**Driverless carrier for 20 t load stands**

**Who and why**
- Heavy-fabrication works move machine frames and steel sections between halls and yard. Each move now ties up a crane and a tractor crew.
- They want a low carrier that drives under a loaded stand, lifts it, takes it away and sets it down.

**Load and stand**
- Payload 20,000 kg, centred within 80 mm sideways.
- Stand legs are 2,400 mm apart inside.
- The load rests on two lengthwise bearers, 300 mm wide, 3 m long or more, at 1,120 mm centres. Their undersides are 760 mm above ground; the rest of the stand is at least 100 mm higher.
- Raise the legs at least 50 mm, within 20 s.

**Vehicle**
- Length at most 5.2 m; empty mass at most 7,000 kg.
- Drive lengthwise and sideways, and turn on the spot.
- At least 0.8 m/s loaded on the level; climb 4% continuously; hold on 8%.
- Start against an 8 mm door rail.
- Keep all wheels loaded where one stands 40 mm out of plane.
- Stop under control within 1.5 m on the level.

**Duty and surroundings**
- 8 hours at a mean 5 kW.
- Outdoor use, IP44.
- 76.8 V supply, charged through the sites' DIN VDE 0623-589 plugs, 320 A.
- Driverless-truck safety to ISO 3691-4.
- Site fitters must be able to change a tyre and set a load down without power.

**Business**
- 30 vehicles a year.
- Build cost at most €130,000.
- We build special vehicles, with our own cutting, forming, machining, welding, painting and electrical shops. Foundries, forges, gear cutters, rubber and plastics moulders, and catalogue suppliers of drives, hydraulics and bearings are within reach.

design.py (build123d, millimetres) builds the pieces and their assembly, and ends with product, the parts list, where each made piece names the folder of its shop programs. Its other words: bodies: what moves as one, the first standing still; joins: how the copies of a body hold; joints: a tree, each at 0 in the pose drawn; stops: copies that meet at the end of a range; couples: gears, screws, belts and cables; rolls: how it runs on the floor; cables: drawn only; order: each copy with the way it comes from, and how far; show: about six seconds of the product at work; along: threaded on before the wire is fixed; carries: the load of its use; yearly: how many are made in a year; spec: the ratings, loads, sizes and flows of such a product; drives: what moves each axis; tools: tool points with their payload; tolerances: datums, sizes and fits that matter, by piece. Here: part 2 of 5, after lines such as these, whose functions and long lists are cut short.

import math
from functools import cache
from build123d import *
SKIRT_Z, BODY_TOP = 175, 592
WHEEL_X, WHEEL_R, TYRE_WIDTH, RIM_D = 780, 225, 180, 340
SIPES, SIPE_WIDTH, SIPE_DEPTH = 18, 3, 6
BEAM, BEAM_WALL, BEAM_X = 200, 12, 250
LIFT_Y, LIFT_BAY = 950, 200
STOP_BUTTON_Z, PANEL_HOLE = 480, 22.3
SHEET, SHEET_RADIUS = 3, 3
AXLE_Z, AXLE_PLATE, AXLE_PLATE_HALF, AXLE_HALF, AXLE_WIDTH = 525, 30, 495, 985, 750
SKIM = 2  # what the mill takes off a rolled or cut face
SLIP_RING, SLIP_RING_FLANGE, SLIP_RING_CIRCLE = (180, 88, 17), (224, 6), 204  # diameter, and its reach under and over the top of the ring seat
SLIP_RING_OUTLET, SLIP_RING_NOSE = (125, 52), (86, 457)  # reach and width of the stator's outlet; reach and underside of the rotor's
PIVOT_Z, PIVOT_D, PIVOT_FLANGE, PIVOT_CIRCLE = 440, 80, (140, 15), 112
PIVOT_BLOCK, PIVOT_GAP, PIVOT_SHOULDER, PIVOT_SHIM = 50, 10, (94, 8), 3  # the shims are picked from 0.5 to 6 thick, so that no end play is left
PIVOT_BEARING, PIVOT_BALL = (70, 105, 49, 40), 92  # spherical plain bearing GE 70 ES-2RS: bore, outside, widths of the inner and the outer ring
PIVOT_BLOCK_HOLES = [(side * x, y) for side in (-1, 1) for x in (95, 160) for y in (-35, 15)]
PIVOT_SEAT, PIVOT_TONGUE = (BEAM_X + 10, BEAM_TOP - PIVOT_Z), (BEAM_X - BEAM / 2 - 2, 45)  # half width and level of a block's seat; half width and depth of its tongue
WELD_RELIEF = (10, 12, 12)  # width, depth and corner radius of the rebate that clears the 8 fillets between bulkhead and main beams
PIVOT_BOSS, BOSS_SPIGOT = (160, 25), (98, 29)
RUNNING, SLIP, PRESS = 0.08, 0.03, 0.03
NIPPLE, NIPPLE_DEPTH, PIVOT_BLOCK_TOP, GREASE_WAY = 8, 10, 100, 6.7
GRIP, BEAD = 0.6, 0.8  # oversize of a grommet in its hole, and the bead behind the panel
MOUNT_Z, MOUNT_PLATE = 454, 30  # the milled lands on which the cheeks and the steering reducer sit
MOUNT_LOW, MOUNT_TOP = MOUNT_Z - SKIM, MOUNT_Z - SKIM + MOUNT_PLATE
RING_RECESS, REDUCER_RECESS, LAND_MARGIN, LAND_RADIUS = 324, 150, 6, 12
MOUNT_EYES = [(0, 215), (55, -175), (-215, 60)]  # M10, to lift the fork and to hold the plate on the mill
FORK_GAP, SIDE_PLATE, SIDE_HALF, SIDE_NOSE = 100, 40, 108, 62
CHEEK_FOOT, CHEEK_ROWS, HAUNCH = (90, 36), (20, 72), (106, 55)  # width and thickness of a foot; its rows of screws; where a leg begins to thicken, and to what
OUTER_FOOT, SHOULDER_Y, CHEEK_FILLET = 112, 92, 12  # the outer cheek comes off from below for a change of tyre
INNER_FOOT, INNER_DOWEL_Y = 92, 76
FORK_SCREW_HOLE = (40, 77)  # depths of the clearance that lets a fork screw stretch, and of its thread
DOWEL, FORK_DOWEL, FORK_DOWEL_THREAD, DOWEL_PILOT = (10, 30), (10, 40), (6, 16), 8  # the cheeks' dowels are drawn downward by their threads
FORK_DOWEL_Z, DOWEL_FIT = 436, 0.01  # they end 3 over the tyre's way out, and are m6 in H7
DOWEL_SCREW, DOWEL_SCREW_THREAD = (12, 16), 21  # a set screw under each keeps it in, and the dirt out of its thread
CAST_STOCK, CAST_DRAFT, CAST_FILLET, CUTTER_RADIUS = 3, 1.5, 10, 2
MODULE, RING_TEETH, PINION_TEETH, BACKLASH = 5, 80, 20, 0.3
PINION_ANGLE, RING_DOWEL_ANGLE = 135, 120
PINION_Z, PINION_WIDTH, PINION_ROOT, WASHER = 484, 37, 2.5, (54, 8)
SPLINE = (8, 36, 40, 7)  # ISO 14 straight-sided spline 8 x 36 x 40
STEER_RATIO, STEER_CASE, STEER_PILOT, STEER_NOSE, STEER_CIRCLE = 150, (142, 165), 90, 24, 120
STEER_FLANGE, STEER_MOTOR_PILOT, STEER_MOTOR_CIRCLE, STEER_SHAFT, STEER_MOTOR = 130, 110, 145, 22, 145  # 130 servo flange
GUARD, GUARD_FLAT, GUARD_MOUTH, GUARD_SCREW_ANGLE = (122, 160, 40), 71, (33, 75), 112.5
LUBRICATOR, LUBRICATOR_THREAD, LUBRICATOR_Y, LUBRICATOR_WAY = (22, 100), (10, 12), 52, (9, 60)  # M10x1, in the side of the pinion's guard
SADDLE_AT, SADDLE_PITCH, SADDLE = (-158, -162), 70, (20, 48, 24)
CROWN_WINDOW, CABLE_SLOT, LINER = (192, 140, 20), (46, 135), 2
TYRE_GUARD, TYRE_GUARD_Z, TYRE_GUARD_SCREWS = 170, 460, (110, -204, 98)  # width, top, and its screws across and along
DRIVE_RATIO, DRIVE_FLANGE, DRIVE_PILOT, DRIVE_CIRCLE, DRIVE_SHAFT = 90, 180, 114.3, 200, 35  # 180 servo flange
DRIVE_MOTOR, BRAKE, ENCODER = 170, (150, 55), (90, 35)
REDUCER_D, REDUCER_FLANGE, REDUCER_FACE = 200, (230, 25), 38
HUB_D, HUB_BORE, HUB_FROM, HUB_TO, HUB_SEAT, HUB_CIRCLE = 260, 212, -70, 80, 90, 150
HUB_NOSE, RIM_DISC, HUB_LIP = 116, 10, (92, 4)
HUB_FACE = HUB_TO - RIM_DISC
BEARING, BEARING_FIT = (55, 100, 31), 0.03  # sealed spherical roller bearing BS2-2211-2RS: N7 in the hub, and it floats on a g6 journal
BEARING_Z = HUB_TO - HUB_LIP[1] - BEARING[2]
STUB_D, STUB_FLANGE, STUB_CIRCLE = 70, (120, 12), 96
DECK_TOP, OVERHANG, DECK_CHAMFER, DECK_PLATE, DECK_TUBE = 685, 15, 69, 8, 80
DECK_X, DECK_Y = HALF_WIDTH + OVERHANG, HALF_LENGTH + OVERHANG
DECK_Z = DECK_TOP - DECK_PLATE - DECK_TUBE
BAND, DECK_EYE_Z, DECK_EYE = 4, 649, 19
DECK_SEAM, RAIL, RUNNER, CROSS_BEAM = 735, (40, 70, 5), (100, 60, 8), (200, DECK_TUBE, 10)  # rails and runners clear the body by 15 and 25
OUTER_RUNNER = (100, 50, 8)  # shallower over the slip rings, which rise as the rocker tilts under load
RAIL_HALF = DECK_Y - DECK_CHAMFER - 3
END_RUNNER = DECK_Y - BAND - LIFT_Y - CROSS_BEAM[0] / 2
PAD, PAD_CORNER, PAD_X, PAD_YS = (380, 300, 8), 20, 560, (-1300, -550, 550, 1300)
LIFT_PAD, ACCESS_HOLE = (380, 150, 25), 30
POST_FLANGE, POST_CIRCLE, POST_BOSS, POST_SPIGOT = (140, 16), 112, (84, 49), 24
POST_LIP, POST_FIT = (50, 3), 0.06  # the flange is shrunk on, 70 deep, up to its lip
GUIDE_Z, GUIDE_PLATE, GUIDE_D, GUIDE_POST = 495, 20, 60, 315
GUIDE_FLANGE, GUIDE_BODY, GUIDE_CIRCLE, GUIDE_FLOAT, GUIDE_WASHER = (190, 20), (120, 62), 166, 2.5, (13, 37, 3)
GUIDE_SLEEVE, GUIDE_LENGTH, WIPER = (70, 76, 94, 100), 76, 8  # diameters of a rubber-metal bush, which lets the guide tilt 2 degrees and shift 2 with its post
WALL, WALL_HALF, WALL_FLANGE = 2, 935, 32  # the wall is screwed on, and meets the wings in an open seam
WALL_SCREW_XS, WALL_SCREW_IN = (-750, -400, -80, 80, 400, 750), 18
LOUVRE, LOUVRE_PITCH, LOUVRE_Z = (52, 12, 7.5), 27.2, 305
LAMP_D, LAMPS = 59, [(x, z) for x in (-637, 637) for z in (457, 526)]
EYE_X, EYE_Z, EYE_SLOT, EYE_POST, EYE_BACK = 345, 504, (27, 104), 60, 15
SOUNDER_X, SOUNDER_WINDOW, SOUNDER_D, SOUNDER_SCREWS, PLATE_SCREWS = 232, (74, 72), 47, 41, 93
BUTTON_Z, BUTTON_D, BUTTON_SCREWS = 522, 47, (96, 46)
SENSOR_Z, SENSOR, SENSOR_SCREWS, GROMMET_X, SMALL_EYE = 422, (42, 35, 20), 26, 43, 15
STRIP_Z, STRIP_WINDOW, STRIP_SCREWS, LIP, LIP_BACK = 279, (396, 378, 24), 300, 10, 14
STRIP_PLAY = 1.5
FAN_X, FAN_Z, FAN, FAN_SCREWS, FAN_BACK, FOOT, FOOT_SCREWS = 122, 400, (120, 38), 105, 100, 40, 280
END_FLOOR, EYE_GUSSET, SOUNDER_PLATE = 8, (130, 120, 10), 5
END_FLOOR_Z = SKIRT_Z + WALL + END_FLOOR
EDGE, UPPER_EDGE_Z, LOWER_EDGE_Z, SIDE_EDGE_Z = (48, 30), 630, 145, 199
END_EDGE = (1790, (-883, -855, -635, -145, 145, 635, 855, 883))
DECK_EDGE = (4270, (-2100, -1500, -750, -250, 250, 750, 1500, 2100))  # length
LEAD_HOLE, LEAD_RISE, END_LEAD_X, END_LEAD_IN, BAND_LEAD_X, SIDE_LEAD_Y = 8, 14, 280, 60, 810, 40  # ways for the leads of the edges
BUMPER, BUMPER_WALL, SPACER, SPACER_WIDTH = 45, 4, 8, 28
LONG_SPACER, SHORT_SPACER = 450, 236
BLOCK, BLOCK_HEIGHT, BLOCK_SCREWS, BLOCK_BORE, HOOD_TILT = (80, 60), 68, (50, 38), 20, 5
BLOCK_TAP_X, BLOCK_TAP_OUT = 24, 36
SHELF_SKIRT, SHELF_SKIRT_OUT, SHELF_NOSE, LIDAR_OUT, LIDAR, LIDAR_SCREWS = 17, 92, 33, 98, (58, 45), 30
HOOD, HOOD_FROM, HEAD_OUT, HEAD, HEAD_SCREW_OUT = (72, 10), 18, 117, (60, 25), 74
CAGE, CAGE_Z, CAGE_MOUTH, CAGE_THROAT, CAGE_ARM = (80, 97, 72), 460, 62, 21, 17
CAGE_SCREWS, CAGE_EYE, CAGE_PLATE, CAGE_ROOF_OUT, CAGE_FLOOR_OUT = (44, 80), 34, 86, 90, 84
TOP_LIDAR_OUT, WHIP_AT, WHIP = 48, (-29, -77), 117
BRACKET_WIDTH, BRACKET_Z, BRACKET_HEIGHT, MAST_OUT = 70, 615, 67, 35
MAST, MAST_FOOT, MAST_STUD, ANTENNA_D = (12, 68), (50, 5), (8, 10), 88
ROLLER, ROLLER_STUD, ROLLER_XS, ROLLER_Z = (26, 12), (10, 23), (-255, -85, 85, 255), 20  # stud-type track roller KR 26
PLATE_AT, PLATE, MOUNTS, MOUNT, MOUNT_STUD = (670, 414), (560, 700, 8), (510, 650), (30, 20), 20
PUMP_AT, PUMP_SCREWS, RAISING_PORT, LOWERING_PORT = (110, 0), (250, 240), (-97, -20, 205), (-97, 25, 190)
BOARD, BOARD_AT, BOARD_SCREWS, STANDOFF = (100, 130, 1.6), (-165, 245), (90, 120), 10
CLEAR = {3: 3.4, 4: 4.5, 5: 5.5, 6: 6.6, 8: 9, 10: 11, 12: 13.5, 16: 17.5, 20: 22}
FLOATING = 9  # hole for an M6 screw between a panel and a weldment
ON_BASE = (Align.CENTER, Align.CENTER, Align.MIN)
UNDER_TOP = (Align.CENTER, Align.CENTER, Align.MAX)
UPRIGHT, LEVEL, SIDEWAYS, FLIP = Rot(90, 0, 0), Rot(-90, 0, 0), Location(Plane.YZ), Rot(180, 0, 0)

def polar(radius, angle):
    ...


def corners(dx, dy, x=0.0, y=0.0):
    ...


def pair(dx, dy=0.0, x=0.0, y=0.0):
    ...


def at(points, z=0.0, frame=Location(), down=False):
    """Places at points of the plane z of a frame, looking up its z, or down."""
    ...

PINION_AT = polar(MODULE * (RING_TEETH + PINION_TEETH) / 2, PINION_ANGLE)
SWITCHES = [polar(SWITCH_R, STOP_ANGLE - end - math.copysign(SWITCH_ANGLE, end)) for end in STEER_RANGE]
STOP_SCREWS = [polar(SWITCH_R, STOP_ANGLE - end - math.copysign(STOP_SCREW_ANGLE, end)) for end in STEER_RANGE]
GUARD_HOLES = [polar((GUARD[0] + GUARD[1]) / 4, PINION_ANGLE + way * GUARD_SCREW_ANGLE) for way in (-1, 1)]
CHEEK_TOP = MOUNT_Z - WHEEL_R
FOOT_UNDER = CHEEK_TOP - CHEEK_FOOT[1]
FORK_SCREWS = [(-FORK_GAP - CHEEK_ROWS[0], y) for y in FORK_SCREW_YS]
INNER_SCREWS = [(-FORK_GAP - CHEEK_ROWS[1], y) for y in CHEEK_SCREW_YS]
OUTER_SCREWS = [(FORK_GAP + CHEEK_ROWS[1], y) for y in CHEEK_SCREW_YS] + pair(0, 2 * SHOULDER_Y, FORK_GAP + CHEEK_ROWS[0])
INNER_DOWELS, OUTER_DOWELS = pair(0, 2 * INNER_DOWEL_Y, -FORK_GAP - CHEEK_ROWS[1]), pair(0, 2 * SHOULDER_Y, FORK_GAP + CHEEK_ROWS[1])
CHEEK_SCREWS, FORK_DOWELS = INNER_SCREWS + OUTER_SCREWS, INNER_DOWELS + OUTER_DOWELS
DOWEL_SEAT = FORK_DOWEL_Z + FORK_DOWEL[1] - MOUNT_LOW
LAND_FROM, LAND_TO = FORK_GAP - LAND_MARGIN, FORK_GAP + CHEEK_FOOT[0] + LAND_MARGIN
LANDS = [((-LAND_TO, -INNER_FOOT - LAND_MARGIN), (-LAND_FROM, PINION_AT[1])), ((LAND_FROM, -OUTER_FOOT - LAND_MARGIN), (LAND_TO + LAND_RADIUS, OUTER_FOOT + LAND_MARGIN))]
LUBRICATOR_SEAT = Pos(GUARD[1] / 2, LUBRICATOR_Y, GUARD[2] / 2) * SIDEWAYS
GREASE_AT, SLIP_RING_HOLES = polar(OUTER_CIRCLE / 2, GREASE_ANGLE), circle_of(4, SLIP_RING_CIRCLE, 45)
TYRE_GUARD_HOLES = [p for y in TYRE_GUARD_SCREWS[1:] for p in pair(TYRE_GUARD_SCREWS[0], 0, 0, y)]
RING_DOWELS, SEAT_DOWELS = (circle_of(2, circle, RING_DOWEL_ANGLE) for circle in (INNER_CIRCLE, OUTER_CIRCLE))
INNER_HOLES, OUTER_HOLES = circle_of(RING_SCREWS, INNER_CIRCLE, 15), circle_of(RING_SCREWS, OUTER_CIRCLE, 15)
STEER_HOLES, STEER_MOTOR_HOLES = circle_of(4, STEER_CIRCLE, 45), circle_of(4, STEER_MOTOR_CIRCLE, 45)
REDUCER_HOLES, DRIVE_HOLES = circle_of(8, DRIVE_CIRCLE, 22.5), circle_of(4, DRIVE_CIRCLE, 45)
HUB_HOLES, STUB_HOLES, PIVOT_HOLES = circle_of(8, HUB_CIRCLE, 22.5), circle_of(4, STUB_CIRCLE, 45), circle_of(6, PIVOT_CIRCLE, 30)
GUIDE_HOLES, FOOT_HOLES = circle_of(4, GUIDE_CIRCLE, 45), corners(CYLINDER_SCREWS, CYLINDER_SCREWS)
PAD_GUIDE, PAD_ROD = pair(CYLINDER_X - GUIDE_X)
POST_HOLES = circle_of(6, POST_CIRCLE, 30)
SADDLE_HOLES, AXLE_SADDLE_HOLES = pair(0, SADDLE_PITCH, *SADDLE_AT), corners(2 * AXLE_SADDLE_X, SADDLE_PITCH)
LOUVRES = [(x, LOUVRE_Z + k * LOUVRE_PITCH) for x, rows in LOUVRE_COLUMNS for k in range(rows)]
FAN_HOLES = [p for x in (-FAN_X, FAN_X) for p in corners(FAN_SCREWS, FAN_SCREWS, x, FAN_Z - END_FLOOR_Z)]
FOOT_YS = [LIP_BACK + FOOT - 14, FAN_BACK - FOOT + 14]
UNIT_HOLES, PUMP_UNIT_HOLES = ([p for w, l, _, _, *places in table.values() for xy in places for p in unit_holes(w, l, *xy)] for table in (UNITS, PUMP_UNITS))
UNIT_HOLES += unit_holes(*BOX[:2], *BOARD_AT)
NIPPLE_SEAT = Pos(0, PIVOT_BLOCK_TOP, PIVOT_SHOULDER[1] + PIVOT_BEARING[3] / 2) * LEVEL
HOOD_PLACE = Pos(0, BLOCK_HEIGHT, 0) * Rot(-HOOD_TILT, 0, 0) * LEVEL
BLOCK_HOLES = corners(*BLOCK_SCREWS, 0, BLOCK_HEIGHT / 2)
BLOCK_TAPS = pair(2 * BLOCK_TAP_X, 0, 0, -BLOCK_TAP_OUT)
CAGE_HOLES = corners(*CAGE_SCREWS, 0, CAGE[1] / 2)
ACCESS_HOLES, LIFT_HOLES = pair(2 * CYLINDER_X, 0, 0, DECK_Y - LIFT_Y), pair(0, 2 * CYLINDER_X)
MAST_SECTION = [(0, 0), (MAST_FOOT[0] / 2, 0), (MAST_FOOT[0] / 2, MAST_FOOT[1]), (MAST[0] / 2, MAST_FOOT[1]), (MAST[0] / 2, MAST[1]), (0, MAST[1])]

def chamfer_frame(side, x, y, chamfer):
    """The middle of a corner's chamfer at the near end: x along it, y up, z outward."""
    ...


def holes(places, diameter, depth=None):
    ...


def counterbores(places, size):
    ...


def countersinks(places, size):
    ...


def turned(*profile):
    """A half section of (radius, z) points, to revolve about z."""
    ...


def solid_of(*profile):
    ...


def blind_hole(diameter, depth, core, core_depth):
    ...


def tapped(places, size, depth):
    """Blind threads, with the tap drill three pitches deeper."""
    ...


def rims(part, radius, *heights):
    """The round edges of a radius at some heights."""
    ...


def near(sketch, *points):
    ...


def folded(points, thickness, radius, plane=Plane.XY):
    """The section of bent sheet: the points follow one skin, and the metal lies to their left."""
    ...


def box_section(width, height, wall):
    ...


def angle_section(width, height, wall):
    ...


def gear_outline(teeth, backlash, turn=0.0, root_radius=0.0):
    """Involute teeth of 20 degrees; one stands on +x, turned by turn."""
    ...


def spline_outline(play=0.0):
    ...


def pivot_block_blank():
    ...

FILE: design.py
def make_pivot_block():
    """Its face z = 0 lies on the bulkhead."""
    width, depth, radius = WELD_RELIEF
    with BuildPart() as block:
        add(pivot_block_blank())
        with BuildSketch():
            with Locations((PIVOT_TONGUE[0] - width, PIVOT_SEAT[1] + width)):
                RectangleRounded(BEAM, BEAM, radius, align=(Align.MIN, Align.MAX))
            mirror(about=Plane.YZ)
        extrude(amount=depth, mode=Mode.SUBTRACT)
        with Locations((0, 0, PIVOT_BLOCK)):
            CounterBoreHole(PIVOT_SHOULDER[0] / 2, (PIVOT_BEARING[1] - PRESS) / 2, PIVOT_BLOCK - PIVOT_SHOULDER[1])
        chamfer(rims(block, (PIVOT_BEARING[1] - PRESS) / 2, PIVOT_BLOCK), 1)
        holes(PIVOT_BLOCK_HOLES, 20)
        holes([NIPPLE_SEAT], GREASE_WAY, PIVOT_BLOCK_TOP)
        holes([NIPPLE_SEAT], NIPPLE, NIPPLE_DEPTH)
    return block.part


def make_pivot_shim():
    with BuildPart() as shim:
        with BuildSketch():
            Circle(PIVOT_FLANGE[0] / 2)
            Rectangle(PIVOT_FLANGE[0] / 2 + 20, 30, align=(Align.MIN, Align.CENTER))  # tab to hold it by
        extrude(amount=PIVOT_SHIM)
        holes([(0, 0)], PIVOT_D + 2)
        holes(PIVOT_HOLES, CLEAR[12])
    return shim.part


def make_pivot_pin():
    """Its shoulder bears on the inner ring, so the two pins hold the rocker fore and aft."""
    bore, _, inner, outer = PIVOT_BEARING
    shoulder = PIVOT_SHIM + PIVOT_BOSS[1] + AXLE_PLATE + PIVOT_GAP + PIVOT_BLOCK - PIVOT_SHOULDER[1] - (inner + outer) / 2
    length = shoulder + inner - 1.5
    with BuildPart() as pin:
        Cylinder(PIVOT_FLANGE[0] / 2, PIVOT_FLANGE[1], align=ON_BASE)
        Cylinder((PIVOT_D - RUNNING) / 2, shoulder, align=UNDER_TOP)
        Cylinder((bore - SLIP) / 2, length, align=UNDER_TOP)
        chamfer(rims(pin, (bore - SLIP) / 2, -length) + rims(pin, (PIVOT_D - RUNNING) / 2, -shoulder) + rims(pin, PIVOT_FLANGE[0] / 2, PIVOT_FLANGE[1]), 1)
        holes(PIVOT_HOLES, CLEAR[12])
    return pin.part


# Wheel module

def cable_slot(width):
    with BuildSketch() as slot:
        SlotCenterPoint((0, -60), (0, -CABLE_SLOT[1]), width)
        with Locations((0, -CROWN_WINDOW[1] / 2)):
            Rectangle(2 * width, CROWN_WINDOW[1], align=(Align.CENTER, Align.MIN), mode=Mode.SUBTRACT)
    return slot.sketch


def mounting_blank():
    left, back = PINION_AT[0] - GUARD[1] / 2, PINION_AT[1] + GUARD_FLAT
    rounded = [(left, -165), (-152, -217), (95, -217), (LAND_TO, -140), (LAND_TO, 150), (120, 228), (30, back)]
    with BuildPart() as plate:
        with BuildSketch() as outline:
            Polygon(*rounded, (left, back), align=None)
            fillet(near(outline, (left, back)), GUARD_FLAT)
            fillet(near(outline, *rounded), 40)
            RectangleRounded(*CROWN_WINDOW, mode=Mode.SUBTRACT)  # room for the tyre's guard
            add(cable_slot(CABLE_SLOT[0]), mode=Mode.SUBTRACT)  # way for the motor cables; it drives the slip ring by its outlet
        extrude(amount=MOUNT_PLATE)
        holes([PINION_AT], STEER_PILOT)
    return plate.part


def make_mounting_plate():
    with BuildPart() as plate:
        add(mounting_blank())
        with Locations((0, 0, MOUNT_PLATE)):  # faced seat of the slewing ring
            Cylinder(RING_RECESS / 2, SKIM, align=UNDER_TOP, mode=Mode.SUBTRACT)
        with BuildSketch():  # faced lands of both cheeks and of the steering reducer
            for low, high in LANDS:
                with Locations(low):
                    RectangleRounded(high[0] - low[0], high[1] - low[1], LAND_RADIUS, align=(Align.MIN, Align.MIN))
            with Locations(PINION_AT):
                Circle(REDUCER_RECESS / 2)
        extrude(amount=SKIM, mode=Mode.SUBTRACT)
        counterbores(at(FORK_SCREWS, MOUNT_PLATE - SKIM), 16)
        counterbores(at(STEER_HOLES, MOUNT_PLATE, Pos(*PINION_AT)), 10)
        holes(RING_DOWELS, DOWEL[0])
        holes(FORK_DOWELS, DOWEL_PILOT)
        with Locations(*at(FORK_DOWELS, down=True)):
            add(blind_hole(FORK_DOWEL[0], DOWEL_SEAT, FORK_DOWEL[0] - 0.2, DOWEL_SEAT + 0.5), mode=Mode.SUBTRACT)
        holes(MOUNT_EYES, 10)
        holes(INNER_HOLES + SWITCHES, 12)
        holes(STOP_SCREWS + CHEEK_SCREWS, 16)
        tapped(at(SADDLE_HOLES + TYRE_GUARD_HOLES, down=True), 6, 17)
        tapped(at(GUARD_HOLES, MOUNT_PLATE, Pos(*PINION_AT)), 6, 13)
    return plate.part


def make_tyre_guard():
    """A floor for the cables, 7 over the tread; its feet lie on z = 0, under the mounting plate."""
    top, (_, back, front) = TYRE_GUARD_Z - MOUNT_LOW, TYRE_GUARD_SCREWS
    skin = [(front + 12, 0), (66, 0), (36, top), (-30, top), (back + 14, -40), (back + 14, 0), (back - 12, 0)]
    with BuildPart() as guard:
        extrude(folded(skin, WALL, WALL, Plane.YZ), TYRE_GUARD / 2, both=True)
        holes(at(TYRE_GUARD_HOLES), CLEAR[6], WALL)
    return guard.part


def pinion_guard_blank():
    """A horseshoe round the pinion; its horns end 5 from the teeth of the ring."""
    (bore, outside, height), (apex, spread), inward = GUARD, GUARD_MOUTH, PINION_ANGLE + 180
    half = outside / 2
    with BuildPart() as guard:
        with BuildSketch() as outline:
            Polygon((-half, -half), (half, -half), (half, GUARD_FLAT), (-half, GUARD_FLAT), align=None)
            for corner, radius in (((-half, GUARD_FLAT), GUARD_FLAT), ((-half, -half), half - 5), ((half, GUARD_FLAT), 6)):
                fillet(near(outline, corner), radius)
            Circle(bore / 2, mode=Mode.SUBTRACT)
            with Locations(polar(apex, inward)):
                Polygon((0, 0), *[polar(outside, inward + angle) for angle in (-spread, 0, spread)], align=None, mode=Mode.SUBTRACT)
        extrude(amount=height)
    return guard.part


def make_pinion_guard():
    """The lubricator fills it with grease, which the pinion carries round the ring."""
    with BuildPart() as guard:
        add(pinion_guard_blank())
        countersinks(at(GUARD_HOLES, GUARD[2]), 6)
        holes([LUBRICATOR_SEAT], *LUBRICATOR_WAY)
        holes([LUBRICATOR_SEAT], *LUBRICATOR_THREAD)
    return guard.part


def inner_cheek_outline():
    """As cast; it narrows under the foot to clear the steering reducer."""
    top, waist = CHEEK_TOP + CAST_STOCK + 2, FOOT_UNDER - 20
    with BuildSketch() as outline:
        Circle(REDUCER_FLANGE[0] / 2 + 2)
        Rectangle(2 * SIDE_HALF + 4, 2 * top, mode=Mode.INTERSECT)
        half = [(SIDE_HALF + 2, 0), (SIDE_HALF + 2, HAUNCH[0] - 10), (INNER_FOOT, waist), (INNER_FOOT, top)]
        Polygon(*half, *[(-x, y) for x, y in half[::-1]], align=None)
        fillet(near(outline, (-INNER_FOOT, waist), (INNER_FOOT, waist)), 60)
    return outline.sketch


def outer_cheek_outline():
    """As cast: a leg with two shoulders; a key passes beside it to the screws of the wheel."""
    top, under = CHEEK_TOP + CAST_STOCK + 2, FOOT_UNDER - CAST_STOCK - 2
    with BuildSketch() as outline:
        Rectangle(2 * SIDE_NOSE, under, align=(Align.CENTER, Align.MIN))
        with Locations((0, under)):
            Rectangle(2 * OUTER_FOOT, top - under, align=(Align.CENTER, Align.MIN))
        fillet(near(outline, (-SIDE_NOSE, under), (SIDE_NOSE, under)), CHEEK_FILLET)
        Circle(SIDE_NOSE)
    return outline.sketch


def cheek_casting(outline):
    """A cheek of the fork about the wheel's axis, with its flat back toward the tyre: a leg that thickens into a foot."""
    width, face, under = CHEEK_FOOT[0], SIDE_PLATE + CAST_STOCK, FOOT_UNDER - CAST_STOCK
    with BuildPart() as casting:
        extrude(Pos(0, 0, -CAST_STOCK) * outline, width + CAST_STOCK, dir=(0, 0, 1), taper=CAST_DRAFT)
        with BuildSketch(Plane.YZ) as front:
            Polygon((-WHEEL_R, face), (HAUNCH[0] - 6, face), (under - 1, HAUNCH[1] - 1), (under + 1, width + 1), (-WHEEL_R, width + 1), align=None)
            fillet(near(front, (under - 1, HAUNCH[1] - 1)), CAST_FILLET)
        extrude(amount=WHEEL_R, both=True, mode=Mode.SUBTRACT)
    return casting.part


def on_foot(points):
    """The places on top of a cheek's foot that lie under points of the mounting plate."""
    return [Pos(y, CHEEK_TOP, abs(x) - FORK_GAP) * LEVEL for x, y in points]


def under_foot(points):
    return [place * Pos(0, 0, -CHEEK_FOOT[1]) * FLIP for place in on_foot(points)]


def side_plate(outline, bore, screws, dowels):
    """The casting, milled on its back, on its seat, and on both faces of its foot."""
    (start, thickness), width = HAUNCH, CHEEK_FOOT[0] + 1
    with BuildPart() as plate:
        add(cheek_casting(outline))
        with BuildSketch(Plane.YZ) as milled:
            Polygon((-WHEEL_R, 0), (CHEEK_TOP, 0), (CHEEK_TOP, width), (FOOT_UNDER, width), (FOOT_UNDER, thickness), (start, thickness), (start, SIDE_PLATE), (-WHEEL_R, SIDE_PLATE), align=None)
            fillet(near(milled, (FOOT_UNDER, thickness), (start, SIDE_PLATE)), CUTTER_RADIUS)
        extrude(amount=WHEEL_R, both=True, mode=Mode.INTERSECT)
        holes([(0, 0)], bore)
        chamfer(rims(plate, bore / 2, SIDE_PLATE), 1)
        holes(on_foot(screws), CLEAR[16], CHEEK_FOOT[1] + 6)
        holes(on_foot(dowels), FORK_DOWEL[0], CHEEK_FOOT[1])
        tapped(under_foot(dowels), DOWEL_SCREW[0], DOWEL_SCREW_THREAD)
    return plate.part


def make_inner_side_plate():
    free, thread = FORK_SCREW_HOLE
    with BuildPart() as plate:
        add(side_plate(inner_cheek_outline(), DRIVE_PILOT, INNER_SCREWS, INNER_DOWELS))
        tapped(on_foot(FORK_SCREWS), 16, thread)
        with Locations(*on_foot(FORK_SCREWS)):
            add(solid_of((0, 0), (0, -free - 0.3 * CLEAR[16]), (CLEAR[16] / 2, -free), (CLEAR[16] / 2, 0)), mode=Mode.SUBTRACT)
        counterbores(at(REDUCER_HOLES, SIDE_PLATE), 12)
        holes(DRIVE_HOLES, 12)
    return plate.part


def make_outer_side_plate():
    with BuildPart() as plate:
        add(side_plate(outer_cheek_outline(), STUB_D, OUTER_SCREWS, OUTER_DOWELS))
        with BuildSketch():  # the undersides of the shoulders
            with Locations((SIDE_NOSE + 1, FOOT_UNDER)):
                RectangleRounded(OUTER_FOOT, OUTER_FOOT, CHEEK_FILLET, align=(Align.MIN, Align.MAX))
            mirror(about=Plane.YZ)
        extrude(amount=CHEEK_FOOT[0], mode=Mode.SUBTRACT)
        holes(STUB_HOLES, 10)
    return plate.part


def make_wheel_hub():
    seat, relief, bore, lip = (HUB_D - 2 * RUNNING) / 2, HUB_D / 2 - 2, (BEARING[1] - BEARING_FIT) / 2, HUB_TO - HUB_LIP[1]
    with BuildPart() as hub:
        revolve(turned((HUB_BORE / 2, HUB_FROM), (relief, HUB_FROM), (relief, HUB_FACE - HUB_SEAT), (seat, HUB_FACE - HUB_SEAT), (seat, HUB_FACE),
                       (HUB_NOSE / 2, HUB_FACE), (HUB_NOSE / 2, HUB_TO), (HUB_LIP[0] / 2, HUB_TO), (HUB_LIP[0] / 2, lip), (bore, lip),
                       (bore, REDUCER_FACE), (HUB_BORE / 2, REDUCER_FACE)), Axis.Z)
        chamfer(rims(hub, relief, HUB_FROM) + rims(hub, HUB_BORE / 2, HUB_FROM) + rims(hub, bore, REDUCER_FACE) + rims(hub, seat, HUB_FACE)
                + rims(hub, HUB_NOSE / 2, HUB_TO) + rims(hub, HUB_LIP[0] / 2, HUB_TO), 1)
        holes(HUB_HOLES, CLEAR[16])
    return hub.part


def make_stub_axle():
    tip = BEARING_Z - FORK_GAP - SIDE_PLATE - 2
    shoulder, journal, seat = tip + BEARING[2] + 3, (BEARING[0] - BEARING_FIT) / 2, (STUB_D - SLIP) / 2
    with BuildPart() as stub:
        revolve(turned((0, tip), (journal, tip), (journal, shoulder), (journal + 5, shoulder), (journal + 5, -SIDE_PLATE - 2), (seat, -SIDE_PLATE - 2), (seat, 0),
                       (STUB_FLANGE[0] / 2, 0), (STUB_FLANGE[0] / 2, STUB_FLANGE[1]), (0, STUB_FLANGE[1])), Axis.Z)
        chamfer(rims(stub, journal, tip) + rims(stub, seat, -SIDE_PLATE - 2) + rims(stub, STUB_FLANGE[0] / 2, STUB_FLANGE[1]), 1)
        holes(STUB_HOLES, CLEAR[10])
    return stub.part


def pinion_blank():
    with BuildPart() as blank:
        Cylinder(MODULE * (PINION_TEETH + 2) / 2, PINION_WIDTH, align=ON_BASE)
        with Locations((0, 0, PINION_WIDTH)):
            CounterBoreHole(SPLINE[1] / 2, WASHER[0] / 2 + 1, WASHER[1])
    return blank.part


def make_pinion():
    with BuildPart() as pinion:
        add(pinion_blank())
        fillet(rims(pinion, WASHER[0] / 2 + 1, PINION_WIDTH - WASHER[1]), 0.8)
        extrude(gear_outline(PINION_TEETH, BACKLASH, root_radius=PINION_ROOT), PINION_WIDTH, mode=Mode.INTERSECT)
        extrude(spline_outline(), PINION_WIDTH, mode=Mode.SUBTRACT)
    return pinion.part


def make_pinion_washer():
    with BuildPart() as washer:
        Cylinder(WASHER[0] / 2, WASHER[1], align=ON_BASE)
        countersinks(at([(0, 0)], WASHER[1]), 10)
    return washer.part


def make_cable_saddle():
    half, span, drop = SADDLE_PITCH / 2 + 10, SADDLE[1] / 2, SADDLE[2]
    with BuildPart() as saddle:
        extrude(folded([(half, 0), (span - WALL, 0), (span - WALL, -drop), (WALL - span, -drop), (WALL - span, 0), (-half, 0)], WALL, WALL, Plane.YZ), SADDLE[0] / 2, both=True)
        holes(pair(0, SADDLE_PITCH), CLEAR[6])
    return saddle.part


# Deck and guides

def make_deck_end_plate():
    length = DECK_Y - DECK_SEAM
    with BuildPart() as plate:
        with BuildSketch() as plan:
            Rectangle(2 * DECK_X, length, align=(Align.CENTER, Align.MIN))
            chamfer(plan.vertices().group_by(Axis.Y)[0], DECK_CHAMFER)
        extrude(amount=DECK_PLATE)
        holes(ACCESS_HOLES, ACCESS_HOLE)
    return plate.part


def make_deck_middle_plate():
    with BuildPart() as plate:
        Box(2 * DECK_X, 2 * DECK_SEAM, DECK_PLATE, align=ON_BASE)
    return plate.part


def make_deck_band():
    flat = DECK_X - DECK_CHAMFER
    with BuildPart() as band:
        extrude(folded([(-DECK_X, DECK_CHAMFER), (-flat, 0), (flat, 0), (DECK_X, DECK_CHAMFER)], BAND, BAND), DECK_TUBE, dir=(0, 0, 1))
        holes(at([(x, UPPER_EDGE_Z - DECK_Z) for x in END_EDGE[1]], 0, UPRIGHT), 4, BAND)
        holes(at([(BAND_LEAD_X, UPPER_EDGE_Z - DECK_Z + LEAD_RISE)], 0, UPRIGHT), LEAD_HOLE, BAND)
        holes([chamfer_frame(side, DECK_X, 0, DECK_CHAMFER) * Pos(0, DECK_EYE_Z - DECK_Z) for side in (-1, 1)], DECK_EYE, BAND)
    return band.part


def tube_z(tube):
    return DECK_TOP - DECK_PLATE - tube[1] / 2


def rail_holes():
    """The places of the safety edge's screws, and of its lead."""
    outside = Pos(RAIL[0] / 2, UPPER_EDGE_Z - tube_z(RAIL), 0) * Rot(0, 90, 0)
    return at([(y, 0) for y in DECK_EDGE[1]], 0, outside), at([(DECK_EDGE[1][0] + SIDE_LEAD_Y, LEAD_RISE)], 0, outside)


def make_deck_rail():
    screws, lead = rail_holes()
    with BuildPart() as rail:
        extrude(box_section(*RAIL), RAIL_HALF, both=True)
        holes(screws, 4, RAIL[2])
        holes(lead, LEAD_HOLE)
    return rail.part


def make_deck_cross_beam():
    with BuildPart() as beam:
        extrude(box_section(*CROSS_BEAM), DECK_X - RAIL[0], both=True)
        holes(at(LIFT_HOLES, DECK_TUBE / 2, UPRIGHT), CLEAR[16], CROSS_BEAM[2])
        holes(at(LIFT_HOLES, -DECK_TUBE / 2, UPRIGHT, down=True), 25, CROSS_BEAM[2])
    return beam.part


def make_deck_middle_runner():
    with BuildPart() as runner:
        extrude(box_section(*RUNNER), LIFT_Y - CROSS_BEAM[0] / 2, both=True)
    return runner.part


def make_deck_end_runner():
    with BuildPart() as runner:
        extrude(box_section(*RUNNER), END_RUNNER / 2, both=True)
    return runner.part


def make_deck_outer_runner():
    with BuildPart() as runner:
        extrude(box_section(*OUTER_RUNNER), END_RUNNER / 2, both=True)
    return runner.part


def make_lift_pad():
    with BuildPart() as pad:
        Box(*LIFT_PAD, align=ON_BASE)
        holes([PAD_GUIDE], POST_BOSS[0])
        chamfer(rims(pad, POST_BOSS[0] / 2, LIFT_PAD[2]), 1)
        holes(at(POST_HOLES, 0, Pos(*PAD_GUIDE)), 12)
        holes([PAD_ROD], CLEAR[16])
    return pad.part


def make_deck_pad():
    with BuildPart() as pad:
        with BuildSketch():
            RectangleRounded(*PAD[:2], PAD_CORNER)
        extrude(amount=PAD[2])
    return pad.part


def make_guide_post():
    with BuildPart() as post:
        Cylinder((GUIDE_D - RUNNING) / 2, GUIDE_POST, align=UNDER_TOP)
        chamfer(post.edges().filter_by(GeomType.CIRCLE), 2)
    return post.part

def make_post_flange():
    """It holds a post over more than its diameter; z = 0 lies under the lift pad."""
    (flange, thickness), (boss, drop), (eye, lip) = POST_FLANGE, POST_BOSS, POST_LIP
    bore, spigot = (GUIDE_D - RUNNING - POST_FIT) / 2, (boss - RUNNING) / 2
    with BuildPart() as part:
        revolve(turned((bore, -drop), (boss / 2, -drop), (boss / 2, -thickness), (flange / 2, -thickness), (flange / 2, 0), (spigot, 0), (spigot, POST_SPIGOT),
                       (eye / 2, POST_SPIGOT), (eye / 2, POST_SPIGOT - lip), (bore, POST_SPIGOT - lip)), Axis.Z)
        chamfer(rims(part, bore, -drop) + rims(part, boss / 2, -drop) + rims(part, spigot, POST_SPIGOT), 1)
        holes(POST_HOLES, CLEAR[12])
    return part.part


def make_guide_housing():
    seat = (GUIDE_SLEEVE[3] - PRESS) / 2
    with BuildPart() as housing:
        Cylinder(GUIDE_FLANGE[0] / 2, GUIDE_FLANGE[1], align=ON_BASE)
        Cylinder(GUIDE_BODY[0] / 2, GUIDE_BODY[1], align=UNDER_TOP)
        with Locations((0, 0, GUIDE_FLANGE[1])):
            CounterBoreHole(GUIDE_SLEEVE[2] / 2 + 0.5, seat, GUIDE_LENGTH)
        chamfer(rims(housing, seat, GUIDE_FLANGE[1]) + rims(housing, GUIDE_FLANGE[0] / 2, GUIDE_FLANGE[1]) + rims(housing, GUIDE_BODY[0] / 2, -GUIDE_BODY[1]), 1)
        holes(GUIDE_HOLES, 12)
    return housing.part


# End wall and bumper

def louvre_hood():
    length, width, height = LOUVRE
    with BuildPart() as hood:
        with BuildSketch(Plane.YZ):
            Polygon((-width / 2, 0), (width / 2, 0), (-width / 2, height), align=None)
        extrude(amount=length / 2, both=True)
        with BuildSketch(Plane.XZ):
            Polygon((-length / 2, 0), (length / 2, 0), (length / 2 - height, height), (height - length / 2, height), align=None)
        extrude(amount=width, both=True, mode=Mode.INTERSECT)
    return hood.part


def strip_outline(inset=0.0):
    top, bottom, height = STRIP_WINDOW
    slant = (top - bottom) / 2 / height
    half, low, high = (top + bottom) / 4 - inset, inset - height / 2, height / 2 - inset - (2 * WALL if inset else 0)
    with BuildSketch() as outline:
        Polygon((-half - slant * low, low), (half + slant * low, low), (half + slant * high, high), (-half - slant * high, high), align=None)
    return outline.sketch


def plain_end_wall():
    """The wall with its flanges and openings; its face is z = 0."""
    with BuildPart() as wall:
        extrude(folded([(BODY_TOP, -WALL_FLANGE), (BODY_TOP, 0), (SKIRT_Z, 0), (SKIRT_Z, -WALL_FLANGE)], WALL, WALL, Plane.YZ), WALL_HALF, both=True)
        with BuildSketch():
            with Locations(*pair(2 * EYE_X, 0, 0, EYE_Z)):
                SlotOverall(EYE_SLOT[1], EYE_SLOT[0], rotation=90)
            with Locations((-SOUNDER_X, EYE_Z)):
                RectangleRounded(*SOUNDER_WINDOW, 4)
            with Locations((0, STRIP_Z)):
                add(strip_outline())
        extrude(amount=-WALL, mode=Mode.SUBTRACT)
        holes(LAMPS, PANEL_HOLE)
        holes([(0, BUTTON_Z)], BUTTON_D)
        holes([(GROMMET_X, SENSOR_Z)], SMALL_EYE)
        holes(corners(*BUTTON_SCREWS, 0, BUTTON_Z), CLEAR[3])
        holes(pair(SENSOR_SCREWS, 0, 0, SENSOR_Z), CLEAR[4])
        holes(corners(2 * SOUNDER_X, PLATE_SCREWS, 0, EYE_Z), CLEAR[5])
        holes(at([(x, -WALL_SCREW_IN) for x in WALL_SCREW_XS], 0, UPRIGHT), 8)
    return wall.part


def make_end_wall():
    hood = louvre_hood()
    with BuildPart() as wall:
        add(plain_end_wall())
        with Locations(*LOUVRES):
            add(hood)
        with Locations(*at(LOUVRES, -WALL)):
            add(hood, mode=Mode.SUBTRACT)
    return wall.part


def make_sounder_plate():
    with BuildPart() as plate:
        with BuildSketch():
            RectangleRounded(SOUNDER_WINDOW[0] + 12, PLATE_SCREWS + 18, 5)
        extrude(amount=SOUNDER_PLATE)
        holes([(0, 0)], SOUNDER_D)
        holes(corners(SOUNDER_SCREWS, SOUNDER_SCREWS), CLEAR[3])
        holes(pair(0, PLATE_SCREWS), 5)
    return plate.part


def make_light_hood():
    """It stands on the floor of the end bay, carries the light strip, and juts out over it as a lip."""
    top = STRIP_Z + STRIP_WINDOW[2] / 2 - STRIP_PLAY - END_FLOOR_Z
    with BuildPart() as hood:
        extrude(folded([(LIP_BACK + FOOT, 0), (LIP_BACK, 0), (LIP_BACK, top - WALL), (-LIP, top - WALL)][::-1], WALL, WALL, Plane.YZ), STRIP_WINDOW[0] / 2 - 4, both=True)
        holes(pair(FOOT_SCREWS, 0, 0, FOOT_YS[0]), FLOATING - 1)
        holes(at(pair(STRIP_SCREWS, 0, 0, STRIP_Z - 2 - END_FLOOR_Z), 0, UPRIGHT), CLEAR[4])
        holes(at([(0, STRIP_Z - 2 - END_FLOOR_Z)], 0, UPRIGHT), 6)
    return hood.part


def make_fan_bracket():
    top = FAN_Z - END_FLOOR_Z + FAN[0] / 2 + 8
    with BuildPart() as bracket:
        extrude(folded([(FAN_BACK - FOOT, 0), (FAN_BACK + SHEET, 0), (FAN_BACK + SHEET, top)], SHEET, SHEET_RADIUS, Plane.YZ), FAN_X + FAN[0] / 2 + 8, both=True)
        holes(pair(FOOT_SCREWS, 0, 0, FOOT_YS[1]), CLEAR[6])
        holes(at(pair(2 * FAN_X, 0, 0, FAN_Z - END_FLOOR_Z), 0, UPRIGHT), FAN[0] - 5)
        holes(at(FAN_HOLES, 0, UPRIGHT), CLEAR[4])
        holes(at([(0, STRIP_Z - 2 - END_FLOOR_Z)], 0, UPRIGHT), BLOCK_BORE)
    return bracket.part


def bumper_holes():
    """The places of the safety edge's screws, of the screws that the bar hangs by, and of the edge's lead."""
    drop = SKIRT_Z - SPACER - LOWER_EDGE_Z
    return (at([(drop, x) for x in END_EDGE[1]], 0, UPRIGHT), at([(OVERHANG + WALL_SCREW_IN, x) for x in WALL_SCREW_XS], 0, SIDEWAYS, down=True),
            at([(drop + LEAD_RISE, END_LEAD_X)], 0, UPRIGHT))


def make_bumper_bar():
    """An angle along z: the leg on +x hangs down and carries the safety edge, the leg on +y lies under the spacers."""
    edge, hangers, lead = bumper_holes()
    with BuildPart() as bar:
        extrude(angle_section(BUMPER, BUMPER, BUMPER_WALL), END_EDGE[0] / 2, both=True)
        holes(edge, 4)
        holes(hangers + lead, LEAD_HOLE)
    return bar.part


def spacer(length, pitch):
    with BuildPart() as strip:
        Box(length, SPACER_WIDTH, SPACER, align=ON_BASE)
        holes(pair(pitch), FLOATING)
    return strip.part


def make_long_spacer():
    return spacer(LONG_SPACER, WALL_SCREW_XS[-1] - WALL_SCREW_XS[-2])


def make_short_spacer():
    return spacer(SHORT_SPACER, 2 * WALL_SCREW_XS[-3])


# Corner stations

def make_corner_block():
    width, depth = BLOCK
    with BuildPart() as block:
        with BuildSketch(Plane.YZ):
            Polygon((0, 0), (BLOCK_HEIGHT, 0), (BLOCK_HEIGHT + depth * math.tan(math.radians(HOOD_TILT)), depth), (0, depth), align=None)
        extrude(amount=width / 2, both=True)
        holes([(0, BLOCK_HEIGHT / 2)], BLOCK_BORE)  # cable way
        tapped(at(BLOCK_HOLES, down=True), 6, 12)
        tapped(at(BLOCK_TAPS, 0, HOOD_PLACE), 5, 12)
        tapped(at(BLOCK_TAPS, 0, LEVEL, down=True), 5, 12)
    return block.part


def make_corner_shelf():
    """Its top is z = 0, and it reaches out toward -y."""
    half = BLOCK[0] / 2
    with BuildPart() as shelf:
        extrude(folded([(half, -SHELF_SKIRT), (half, 0), (-half, 0), (-half, -SHELF_SKIRT)], SHEET, SHEET_RADIUS, Plane.XZ), SHELF_SKIRT_OUT, dir=(0, -1, 0))
        with BuildSketch():
            with Locations((0, -LIDAR_OUT + 15)):
                SlotCenterToCenter(30, 2 * SHELF_NOSE, 90)
        extrude(amount=-SHEET)
        holes(BLOCK_TAPS, CLEAR[5])
        holes(pair(LIDAR_SCREWS, 0, 0, -LIDAR_OUT), CLEAR[4])
    return shelf.part


def make_corner_hood():
    width, thickness = HOOD
    with BuildPart() as hood:
        with BuildSketch() as plan:
            with Locations((0, -HOOD_FROM)):
                Rectangle(width, HEAD_OUT - HOOD_FROM, align=(Align.CENTER, Align.MAX))
            with Locations((0, -HEAD_OUT)):
                Circle(width / 2)
            fillet(plan.vertices().group_by(Axis.Y)[-1], 6)
        extrude(amount=thickness)
        holes(BLOCK_TAPS, CLEAR[5])
        countersinks(at(pair(2 * BLOCK_TAP_X, 0, 0, -HEAD_SCREW_OUT), thickness), 4)
    return hood.part


def make_corner_cage():
    width, height, depth = CAGE
    with BuildPart() as cage:
        extrude(folded([(-width / 2, depth), (-width / 2, 0), (width / 2, 0), (width / 2, depth)], SHEET, SHEET_RADIUS, Plane.XZ), height, dir=(0, 1, 0))
        with BuildSketch(Plane.YZ) as cheek:
            mouth = CAGE_ARM + CAGE_MOUTH
            Polygon((0, 0), (height, 0), (height, depth), (mouth, depth), (mouth, CAGE_THROAT), (CAGE_ARM, CAGE_THROAT), (CAGE_ARM, depth), (0, depth), align=None)
            fillet(near(cheek, (mouth, depth), (mouth, CAGE_THROAT), (0, depth)), 10)
        extrude(amount=width, both=True, mode=Mode.INTERSECT)
        holes(CAGE_HOLES, CLEAR[5])
        holes([(0, CAGE_EYE)], BLOCK_BORE)
    return cage.part


def make_cage_floor():
    with BuildPart() as floor:
        with BuildSketch() as plan:
            with Locations((0, -CAGE_THROAT - 0.5)):
                Rectangle(CAGE_PLATE, CAGE_FLOOR_OUT - CAGE_THROAT, align=(Align.CENTER, Align.MAX))
            with Locations((0, -SHEET)):
                Rectangle(CAGE[0] - 4 * SHEET, CAGE_THROAT, align=(Align.CENTER, Align.MAX))
            fillet(plan.vertices().group_by(Axis.Y)[0], 15)
        extrude(amount=SHEET)
        holes(pair(LIDAR_SCREWS, 0, 0, -TOP_LIDAR_OUT), CLEAR[4])
    return floor.part


def make_cage_roof():
    with BuildPart() as roof:
        with BuildSketch() as plan:
            Rectangle(CAGE_PLATE, CAGE_ROOF_OUT, align=(Align.CENTER, Align.MAX))
            fillet(plan.vertices().group_by(Axis.Y)[0], 6)
        extrude(amount=SHEET)
        holes([WHIP_AT], CLEAR[5])
    return roof.part


def make_antenna_bracket():
    half, reach = BRACKET_WIDTH / 2, MAST_OUT + BRACKET_WIDTH / 2
    with BuildPart() as bracket:
        extrude(folded([(0, reach), (0, 0), (BRACKET_HEIGHT, 0)], BAND, BAND, Plane.YZ), half, both=True)
        fillet(bracket.edges().filter_by(Axis.Z).group_by(Axis.Y)[-1], 10)
        fillet(bracket.edges().filter_by(Axis.Y).group_by(Axis.Z)[-1], half - 1)
        holes([(0, DECK_EYE_Z - BRACKET_Z)], DECK_EYE)
        holes(at([(0, MAST_OUT)], 0, UPRIGHT), CLEAR[6])
    return bracket.part


def make_antenna_mast():
    stud, stud_length = MAST_STUD
    with BuildPart() as mast:
        revolve(turned(*MAST_SECTION), Axis.Z)
        tapped(at([(0, 0)], down=True), 6, 10)
        tapped(at([(0, 0)], MAST[1]), stud, stud_length + 2)
    return mast.part


# Plates of the side bays

def bay_plate():
    with BuildPart() as plate:
        with BuildSketch():
            RectangleRounded(*PLATE[:2], 15)
        extrude(amount=PLATE[2])
        holes(corners(*MOUNTS), CLEAR[8])
    return plate.part


def make_electrics_plate():
    with BuildPart() as plate:
        add(bay_plate())
        holes(UNIT_HOLES, 5)
    return plate.part


def make_pump_plate():
    with BuildPart() as plate:
        add(bay_plate())
        holes(PUMP_UNIT_HOLES, 5)
        holes(corners(*PUMP_SCREWS, *PUMP_AT), 8)
    return plate.part


def make_valve_board():
    with BuildPart() as board:
        Box(*BOARD, align=ON_BASE)
        holes(corners(*BOARD_SCREWS), 3.2)
    return board.part


# Bought parts

@cache
def make_screw(standard, size, length):
    head = {"ISO4762": {3: 5.5, 4: 7, 5: 8.5, 6: 10, 8: 13, 10: 16, 12: 18, 16: 24, 20: 30}, "ISO7380": {5: 9.5, 6: 10.5}, "ISO10642": {4: 8.96, 6: 13.44, 10: 22.4}}[standard][size] / 2
    key = {3: 2.5, 4: 3, 5: 4, 6: 5, 8: 6, 10: 8, 12: 10, 16: 14, 20: 17}[size] * (1 if standard == "ISO4762" else 0.78)
    r = size / 2
    top, shape = {"ISO4762": (size, [(r, 0), (head, 0), (head, 0.9 * size), (head - 0.1 * size, size)]),
                  "ISO7380": (0.55 * size, [(r, 0), (head, 0), (head, 0.08 * size), (0.8 * head, 0.33 * size), (0.5 * head, 0.55 * size)]),
                  "ISO10642": (0, [(r, r - head), (head, 0)])}[standard]
    with BuildPart() as screw:
        revolve(turned((0, -length), (r - 0.4, -length), (r, 0.4 - length), *shape, (0, top)), Axis.Z)
        with BuildSketch(Plane.XY.offset(top)):
            RegularPolygon(key / 2, 6, major_radius=False)
        extrude(amount=-0.45 * size, mode=Mode.SUBTRACT)
    return screw.part


def make_dowel():
    with BuildPart() as dowel:
        Cylinder(DOWEL[0] / 2, DOWEL[1], align=ON_BASE)
        chamfer(dowel.edges().filter_by(GeomType.CIRCLE), 1)
    return dowel.part


def make_fork_dowel():
    with BuildPart() as dowel:  # ISO 8735
        Cylinder((FORK_DOWEL[0] + DOWEL_FIT) / 2, FORK_DOWEL[1], align=ON_BASE)
        chamfer(dowel.edges().filter_by(GeomType.CIRCLE), 0.6)
        tapped(at([(0, 0)], down=True), *FORK_DOWEL_THREAD)
    return dowel.part


def make_dowel_screw():
    size, length = DOWEL_SCREW
    with BuildPart() as screw:
        Cylinder(size / 2, length, align=UNDER_TOP)
        chamfer(rims(screw, size / 2, -length), 0.6)
        with BuildSketch():
            RegularPolygon(size / 4, 6, major_radius=False)
        extrude(amount=-size / 2, mode=Mode.SUBTRACT)
    return screw.part


def nut(thread, across, height):
    with BuildPart() as part:
        with BuildSketch():
            RegularPolygon(across / 2, 6, major_radius=False)
            Circle(thread / 2, mode=Mode.SUBTRACT)
        extrude(amount=height)
    return part.part


def stepped(steps, gap=0.0):
    """The half section of a shaft of (diameter, from, to) steps, or of the room round it."""
    points = []
    for k, (d, start, end) in enumerate(steps):
        before, after = (steps[k - 1][0] if k else 0), (steps[k + 1][0] if k + 1 < len(steps) else 0)
        points += [(d / 2 + gap, start + (gap if before > d else -gap)), (d / 2 + gap, end + (-gap if after > d else gap))]
    return turned((0, points[0][1]), *points, (0, points[-1][1]))


def servo_outline(flange, corner):
    with BuildSketch() as outline:
        Rectangle(flange, flange)
        Rectangle(2 * corner, 2 * corner, rotation=45, mode=Mode.INTERSECT)
    return outline.sketch


GAP = 0.05  # between the fixed and the moving part of a unit
DRIVE_ROTOR = [(30, -DRIVE_MOTOR + 8, -140), (96, -140, -40), (DRIVE_SHAFT, -40, 79)]
STEER_ROTOR = [(20, -STEER_MOTOR + 8, -110), (70, -110, -35), (STEER_SHAFT, -35, 55)]
DRIVE_SUN = [(52, -10, 48), (64, 48, 60), (30, 60, 90)]
DRIVE_OUTPUT = [(160, 90.5, 105), (140, 105, 113), (184, 113, FORK_GAP + REDUCER_FACE)]
STEER_SUN = [(36, -STEER_CASE[1] + 10, -105), (48, -105, -95), (20, -95, -65)]
STEER_OUTPUT = [(100, -64.5, -35), (50, -35, PINION_Z - MOUNT_Z)]
SLIP_ROTOR = [(120, -SLIP_RING[1] - 21, -SLIP_RING[1] - 1), (70, -SLIP_RING[1] - 1, -70), (100, -70, -10), (70, -10, 5)]
DRIVE_PLUGS, STEER_PLUGS = (-70, -120), (-70, -110)


def keyed_shaft(steps, key, key_from):
    d, _, end = steps[-1]
    with BuildPart() as shaft:
        revolve(stepped(steps), Axis.Z)
        chamfer(rims(shaft, d / 2, end), 1)
        with Locations((d / 2, 0, key_from)):
            Box(0.6 * key, key, end - key_from - 3, align=ON_BASE)
    return shaft.part


def keyed_sleeve(steps, bore, key, depth):
    with BuildPart() as sleeve:
        revolve(stepped(steps), Axis.Z)
        with BuildSketch(Plane.XY.offset(steps[0][1])):
            Circle(bore / 2)
            with Locations((bore / 2, 0)):
                Rectangle(0.6 * key + 0.4, key)
        extrude(amount=depth, mode=Mode.SUBTRACT)
    return sleeve.part


def make_traction_stator():
    with BuildPart() as motor:
        extrude(servo_outline(DRIVE_FLANGE, 116), -18)
        holes(DRIVE_HOLES, CLEAR[12])
        extrude(servo_outline(DRIVE_FLANGE - 6, 87), -DRIVE_MOTOR)
        Cylinder((DRIVE_PILOT - SLIP) / 2, 4, align=ON_BASE)
        with Locations((0, DRIVE_FLANGE / 2 + 12, sum(DRIVE_PLUGS) / 2)):
            Box(70, 32, 90)
        with Locations(*[Pos(-35, DRIVE_FLANGE / 2 + 13, z) * Rot(0, -90, 0) for z in DRIVE_PLUGS]):
            Cylinder(12, 20, align=ON_BASE)
        revolve(stepped(DRIVE_ROTOR, GAP), Axis.Z, mode=Mode.SUBTRACT)
    return motor.part


def make_traction_rotor():
    return keyed_shaft(DRIVE_ROTOR, 10, 32)


def can(diameter, length):
    with BuildPart() as part:
        Cylinder(diameter / 2, length, align=UNDER_TOP)
        chamfer(rims(part, diameter / 2, -length), 4)
    return part.part


def make_traction_brake():
    with BuildPart() as brake:
        add(can(*BRAKE))
        with Locations(Pos(0, BRAKE[0] / 2 - 5, -BRAKE[1] / 2) * LEVEL):  # latching release lever, for towing
            Cylinder(5, 30, align=ON_BASE)
        with Locations((0, BRAKE[0] / 2 + 28, -BRAKE[1] / 2)):
            Sphere(10)
    return brake.part


def make_motor_encoder():
    return can(*ENCODER)


def make_wheel_reducer_case():
    with BuildPart() as case:
        Cylinder(REDUCER_FLANGE[0] / 2, REDUCER_FLANGE[1], align=ON_BASE)
        Cylinder(REDUCER_D / 2, DRIVE_OUTPUT[-1][1] - 1, align=ON_BASE)
        Cylinder((DRIVE_PILOT - SLIP) / 2, 12, align=UNDER_TOP)
        chamfer(rims(case, (DRIVE_PILOT - SLIP) / 2, -12), 1)
        holes(at(REDUCER_HOLES, down=True), 12, REDUCER_FLANGE[1])
        holes(at([(0, 0)], -12), DRIVE_SUN[0][0] + 2 * GAP, 4)
        for steps in (DRIVE_SUN, DRIVE_OUTPUT):
            revolve(stepped(steps, GAP), Axis.Z, mode=Mode.SUBTRACT)
        holes(at([(0, 0)], DRIVE_SUN[-1][2]), DRIVE_SUN[-1][0] + 2 * GAP, 2)
    return case.part


def make_wheel_reducer_input():
    return keyed_sleeve(DRIVE_SUN, DRIVE_SHAFT, 10, 52)


def make_wheel_reducer_output():
    face, spigot = DRIVE_OUTPUT[-1][2], BEARING_Z - REDUCER_FACE
    with BuildPart() as output:
        revolve(stepped(DRIVE_OUTPUT), Axis.Z)
        revolve(turned((BEARING[1] / 2 - 6, face), ((BEARING[1] - RUNNING) / 2, face), ((BEARING[1] - RUNNING) / 2, face + spigot), (BEARING[1] / 2 - 6, face + spigot)), Axis.Z)
        holes(at(HUB_HOLES, face), 16, 22)
    return output.part


def make_tyre():
    with BuildPart() as tyre:
        Cylinder(WHEEL_R, TYRE_WIDTH)
        fillet(tyre.edges().filter_by(GeomType.CIRCLE), 6)
        holes([(0, 0)], RIM_D)
        for side, turn in ((1, 0), (-1, 180 / SIPES)):
            with BuildSketch():
                with PolarLocations(WHEEL_R, SIPES, turn - 90):
                    Rectangle(2 * SIPE_DEPTH, SIPE_WIDTH)
            extrude(amount=side * TYRE_WIDTH / 2, mode=Mode.SUBTRACT)
    return tyre.part


def make_tyre_rim():
    half, bore, eye = TYRE_WIDTH / 2 - 2, HUB_D / 2, HUB_NOSE / 2 + 1
    with BuildPart() as rim:
        revolve(turned((bore, -half), (RIM_D / 2, -half), (RIM_D / 2, half), (bore + 8, half), (bore, HUB_TO), (eye, HUB_TO), (eye, HUB_FACE), (bore, HUB_FACE)), Axis.Z)
        chamfer(rims(rim, bore, -half), 2)
        holes(HUB_HOLES, CLEAR[16])
    return rim.part


def make_bearing_inner_ring():
    bore, _, width = BEARING
    return solid_of((bore / 2, 0), (34, 0), (34, 6), (41, 8), (41, width - 8), (34, width - 6), (34, width), (bore / 2 + 1, width), (bore / 2, width - 1))


def make_bearing_outer_ring():
    _, outer, width = BEARING
    return solid_of((36, 0), (outer / 2, 0), (outer / 2, width), (36, width), (36, width - 6.5), (41 + GAP, width - 7.95), (41 + GAP, 7.95), (36, 6.5))


def sleeve(bore, outside, length):
    with BuildPart() as tube:
        Cylinder(outside / 2, length, align=UNDER_TOP)
        holes([(0, 0)], bore)
    return tube.part


def make_pivot_inner_ring():
    bore, _, width, _ = PIVOT_BEARING
    with BuildPart() as ring:
        Sphere(PIVOT_BALL / 2)
        Cylinder(PIVOT_BALL, width, mode=Mode.INTERSECT)
        holes([(0, 0)], bore)
    return ring.part


def make_pivot_outer_ring():
    _, outside, _, width = PIVOT_BEARING
    with BuildPart() as ring:
        Cylinder(outside / 2, width)
        Sphere(PIVOT_BALL / 2 + GAP, mode=Mode.SUBTRACT)
    return ring.part


def make_guide_bush():
    with BuildPart() as bush:
        add(sleeve(GUIDE_D, GUIDE_SLEEVE[0] + PRESS, GUIDE_LENGTH - 2 * WIPER))
        chamfer(bush.edges().filter_by(GeomType.CIRCLE), 1)
    return bush.part


def make_guide_wiper():
    lip, heel, outside = (GUIDE_D - GRIP) / 2, GUIDE_D / 2 + 1.5, (GUIDE_SLEEVE[0] + GRIP) / 2
    return solid_of((heel, 0), (outside, 0), (outside, WIPER), (lip, WIPER), (lip, WIPER - 1))


def make_battery_roller():  # stud and ring are one solid
    (diameter, width), (stud, length) = ROLLER, ROLLER_STUD
    with BuildPart() as roller:
        revolve(stepped([(stud, -length, 0), (17, 0, 0.5), (diameter, 0.5, width + 0.5), (17, width + 0.5, width + 1)]), Axis.Z)
        with BuildSketch(Plane.XY.offset(width + 1)):
            RegularPolygon(2.5, 6, major_radius=False)
        extrude(amount=-5, mode=Mode.SUBTRACT)
    return roller.part


def make_roller_nut():
    return nut(ROLLER_STUD[0], 16, 8.4)


def make_slip_ring_stator():
    (d, under, over), (flange, thickness), (reach, width) = SLIP_RING, SLIP_RING_FLANGE, SLIP_RING_OUTLET
    with BuildPart() as stator:
        revolve(stepped([(d, -under, 0), (flange, 0, thickness), (d, thickness, over)]), Axis.Z)
        chamfer(rims(stator, d / 2, -under), 1)
        Box(reach, width, over, align=(Align.MAX, Align.CENTER, Align.MIN))  # potted outlet of the leads
        holes(SLIP_RING_HOLES, CLEAR[6])
        revolve(stepped(SLIP_ROTOR, GAP), Axis.Z, mode=Mode.SUBTRACT)
    return stator.part
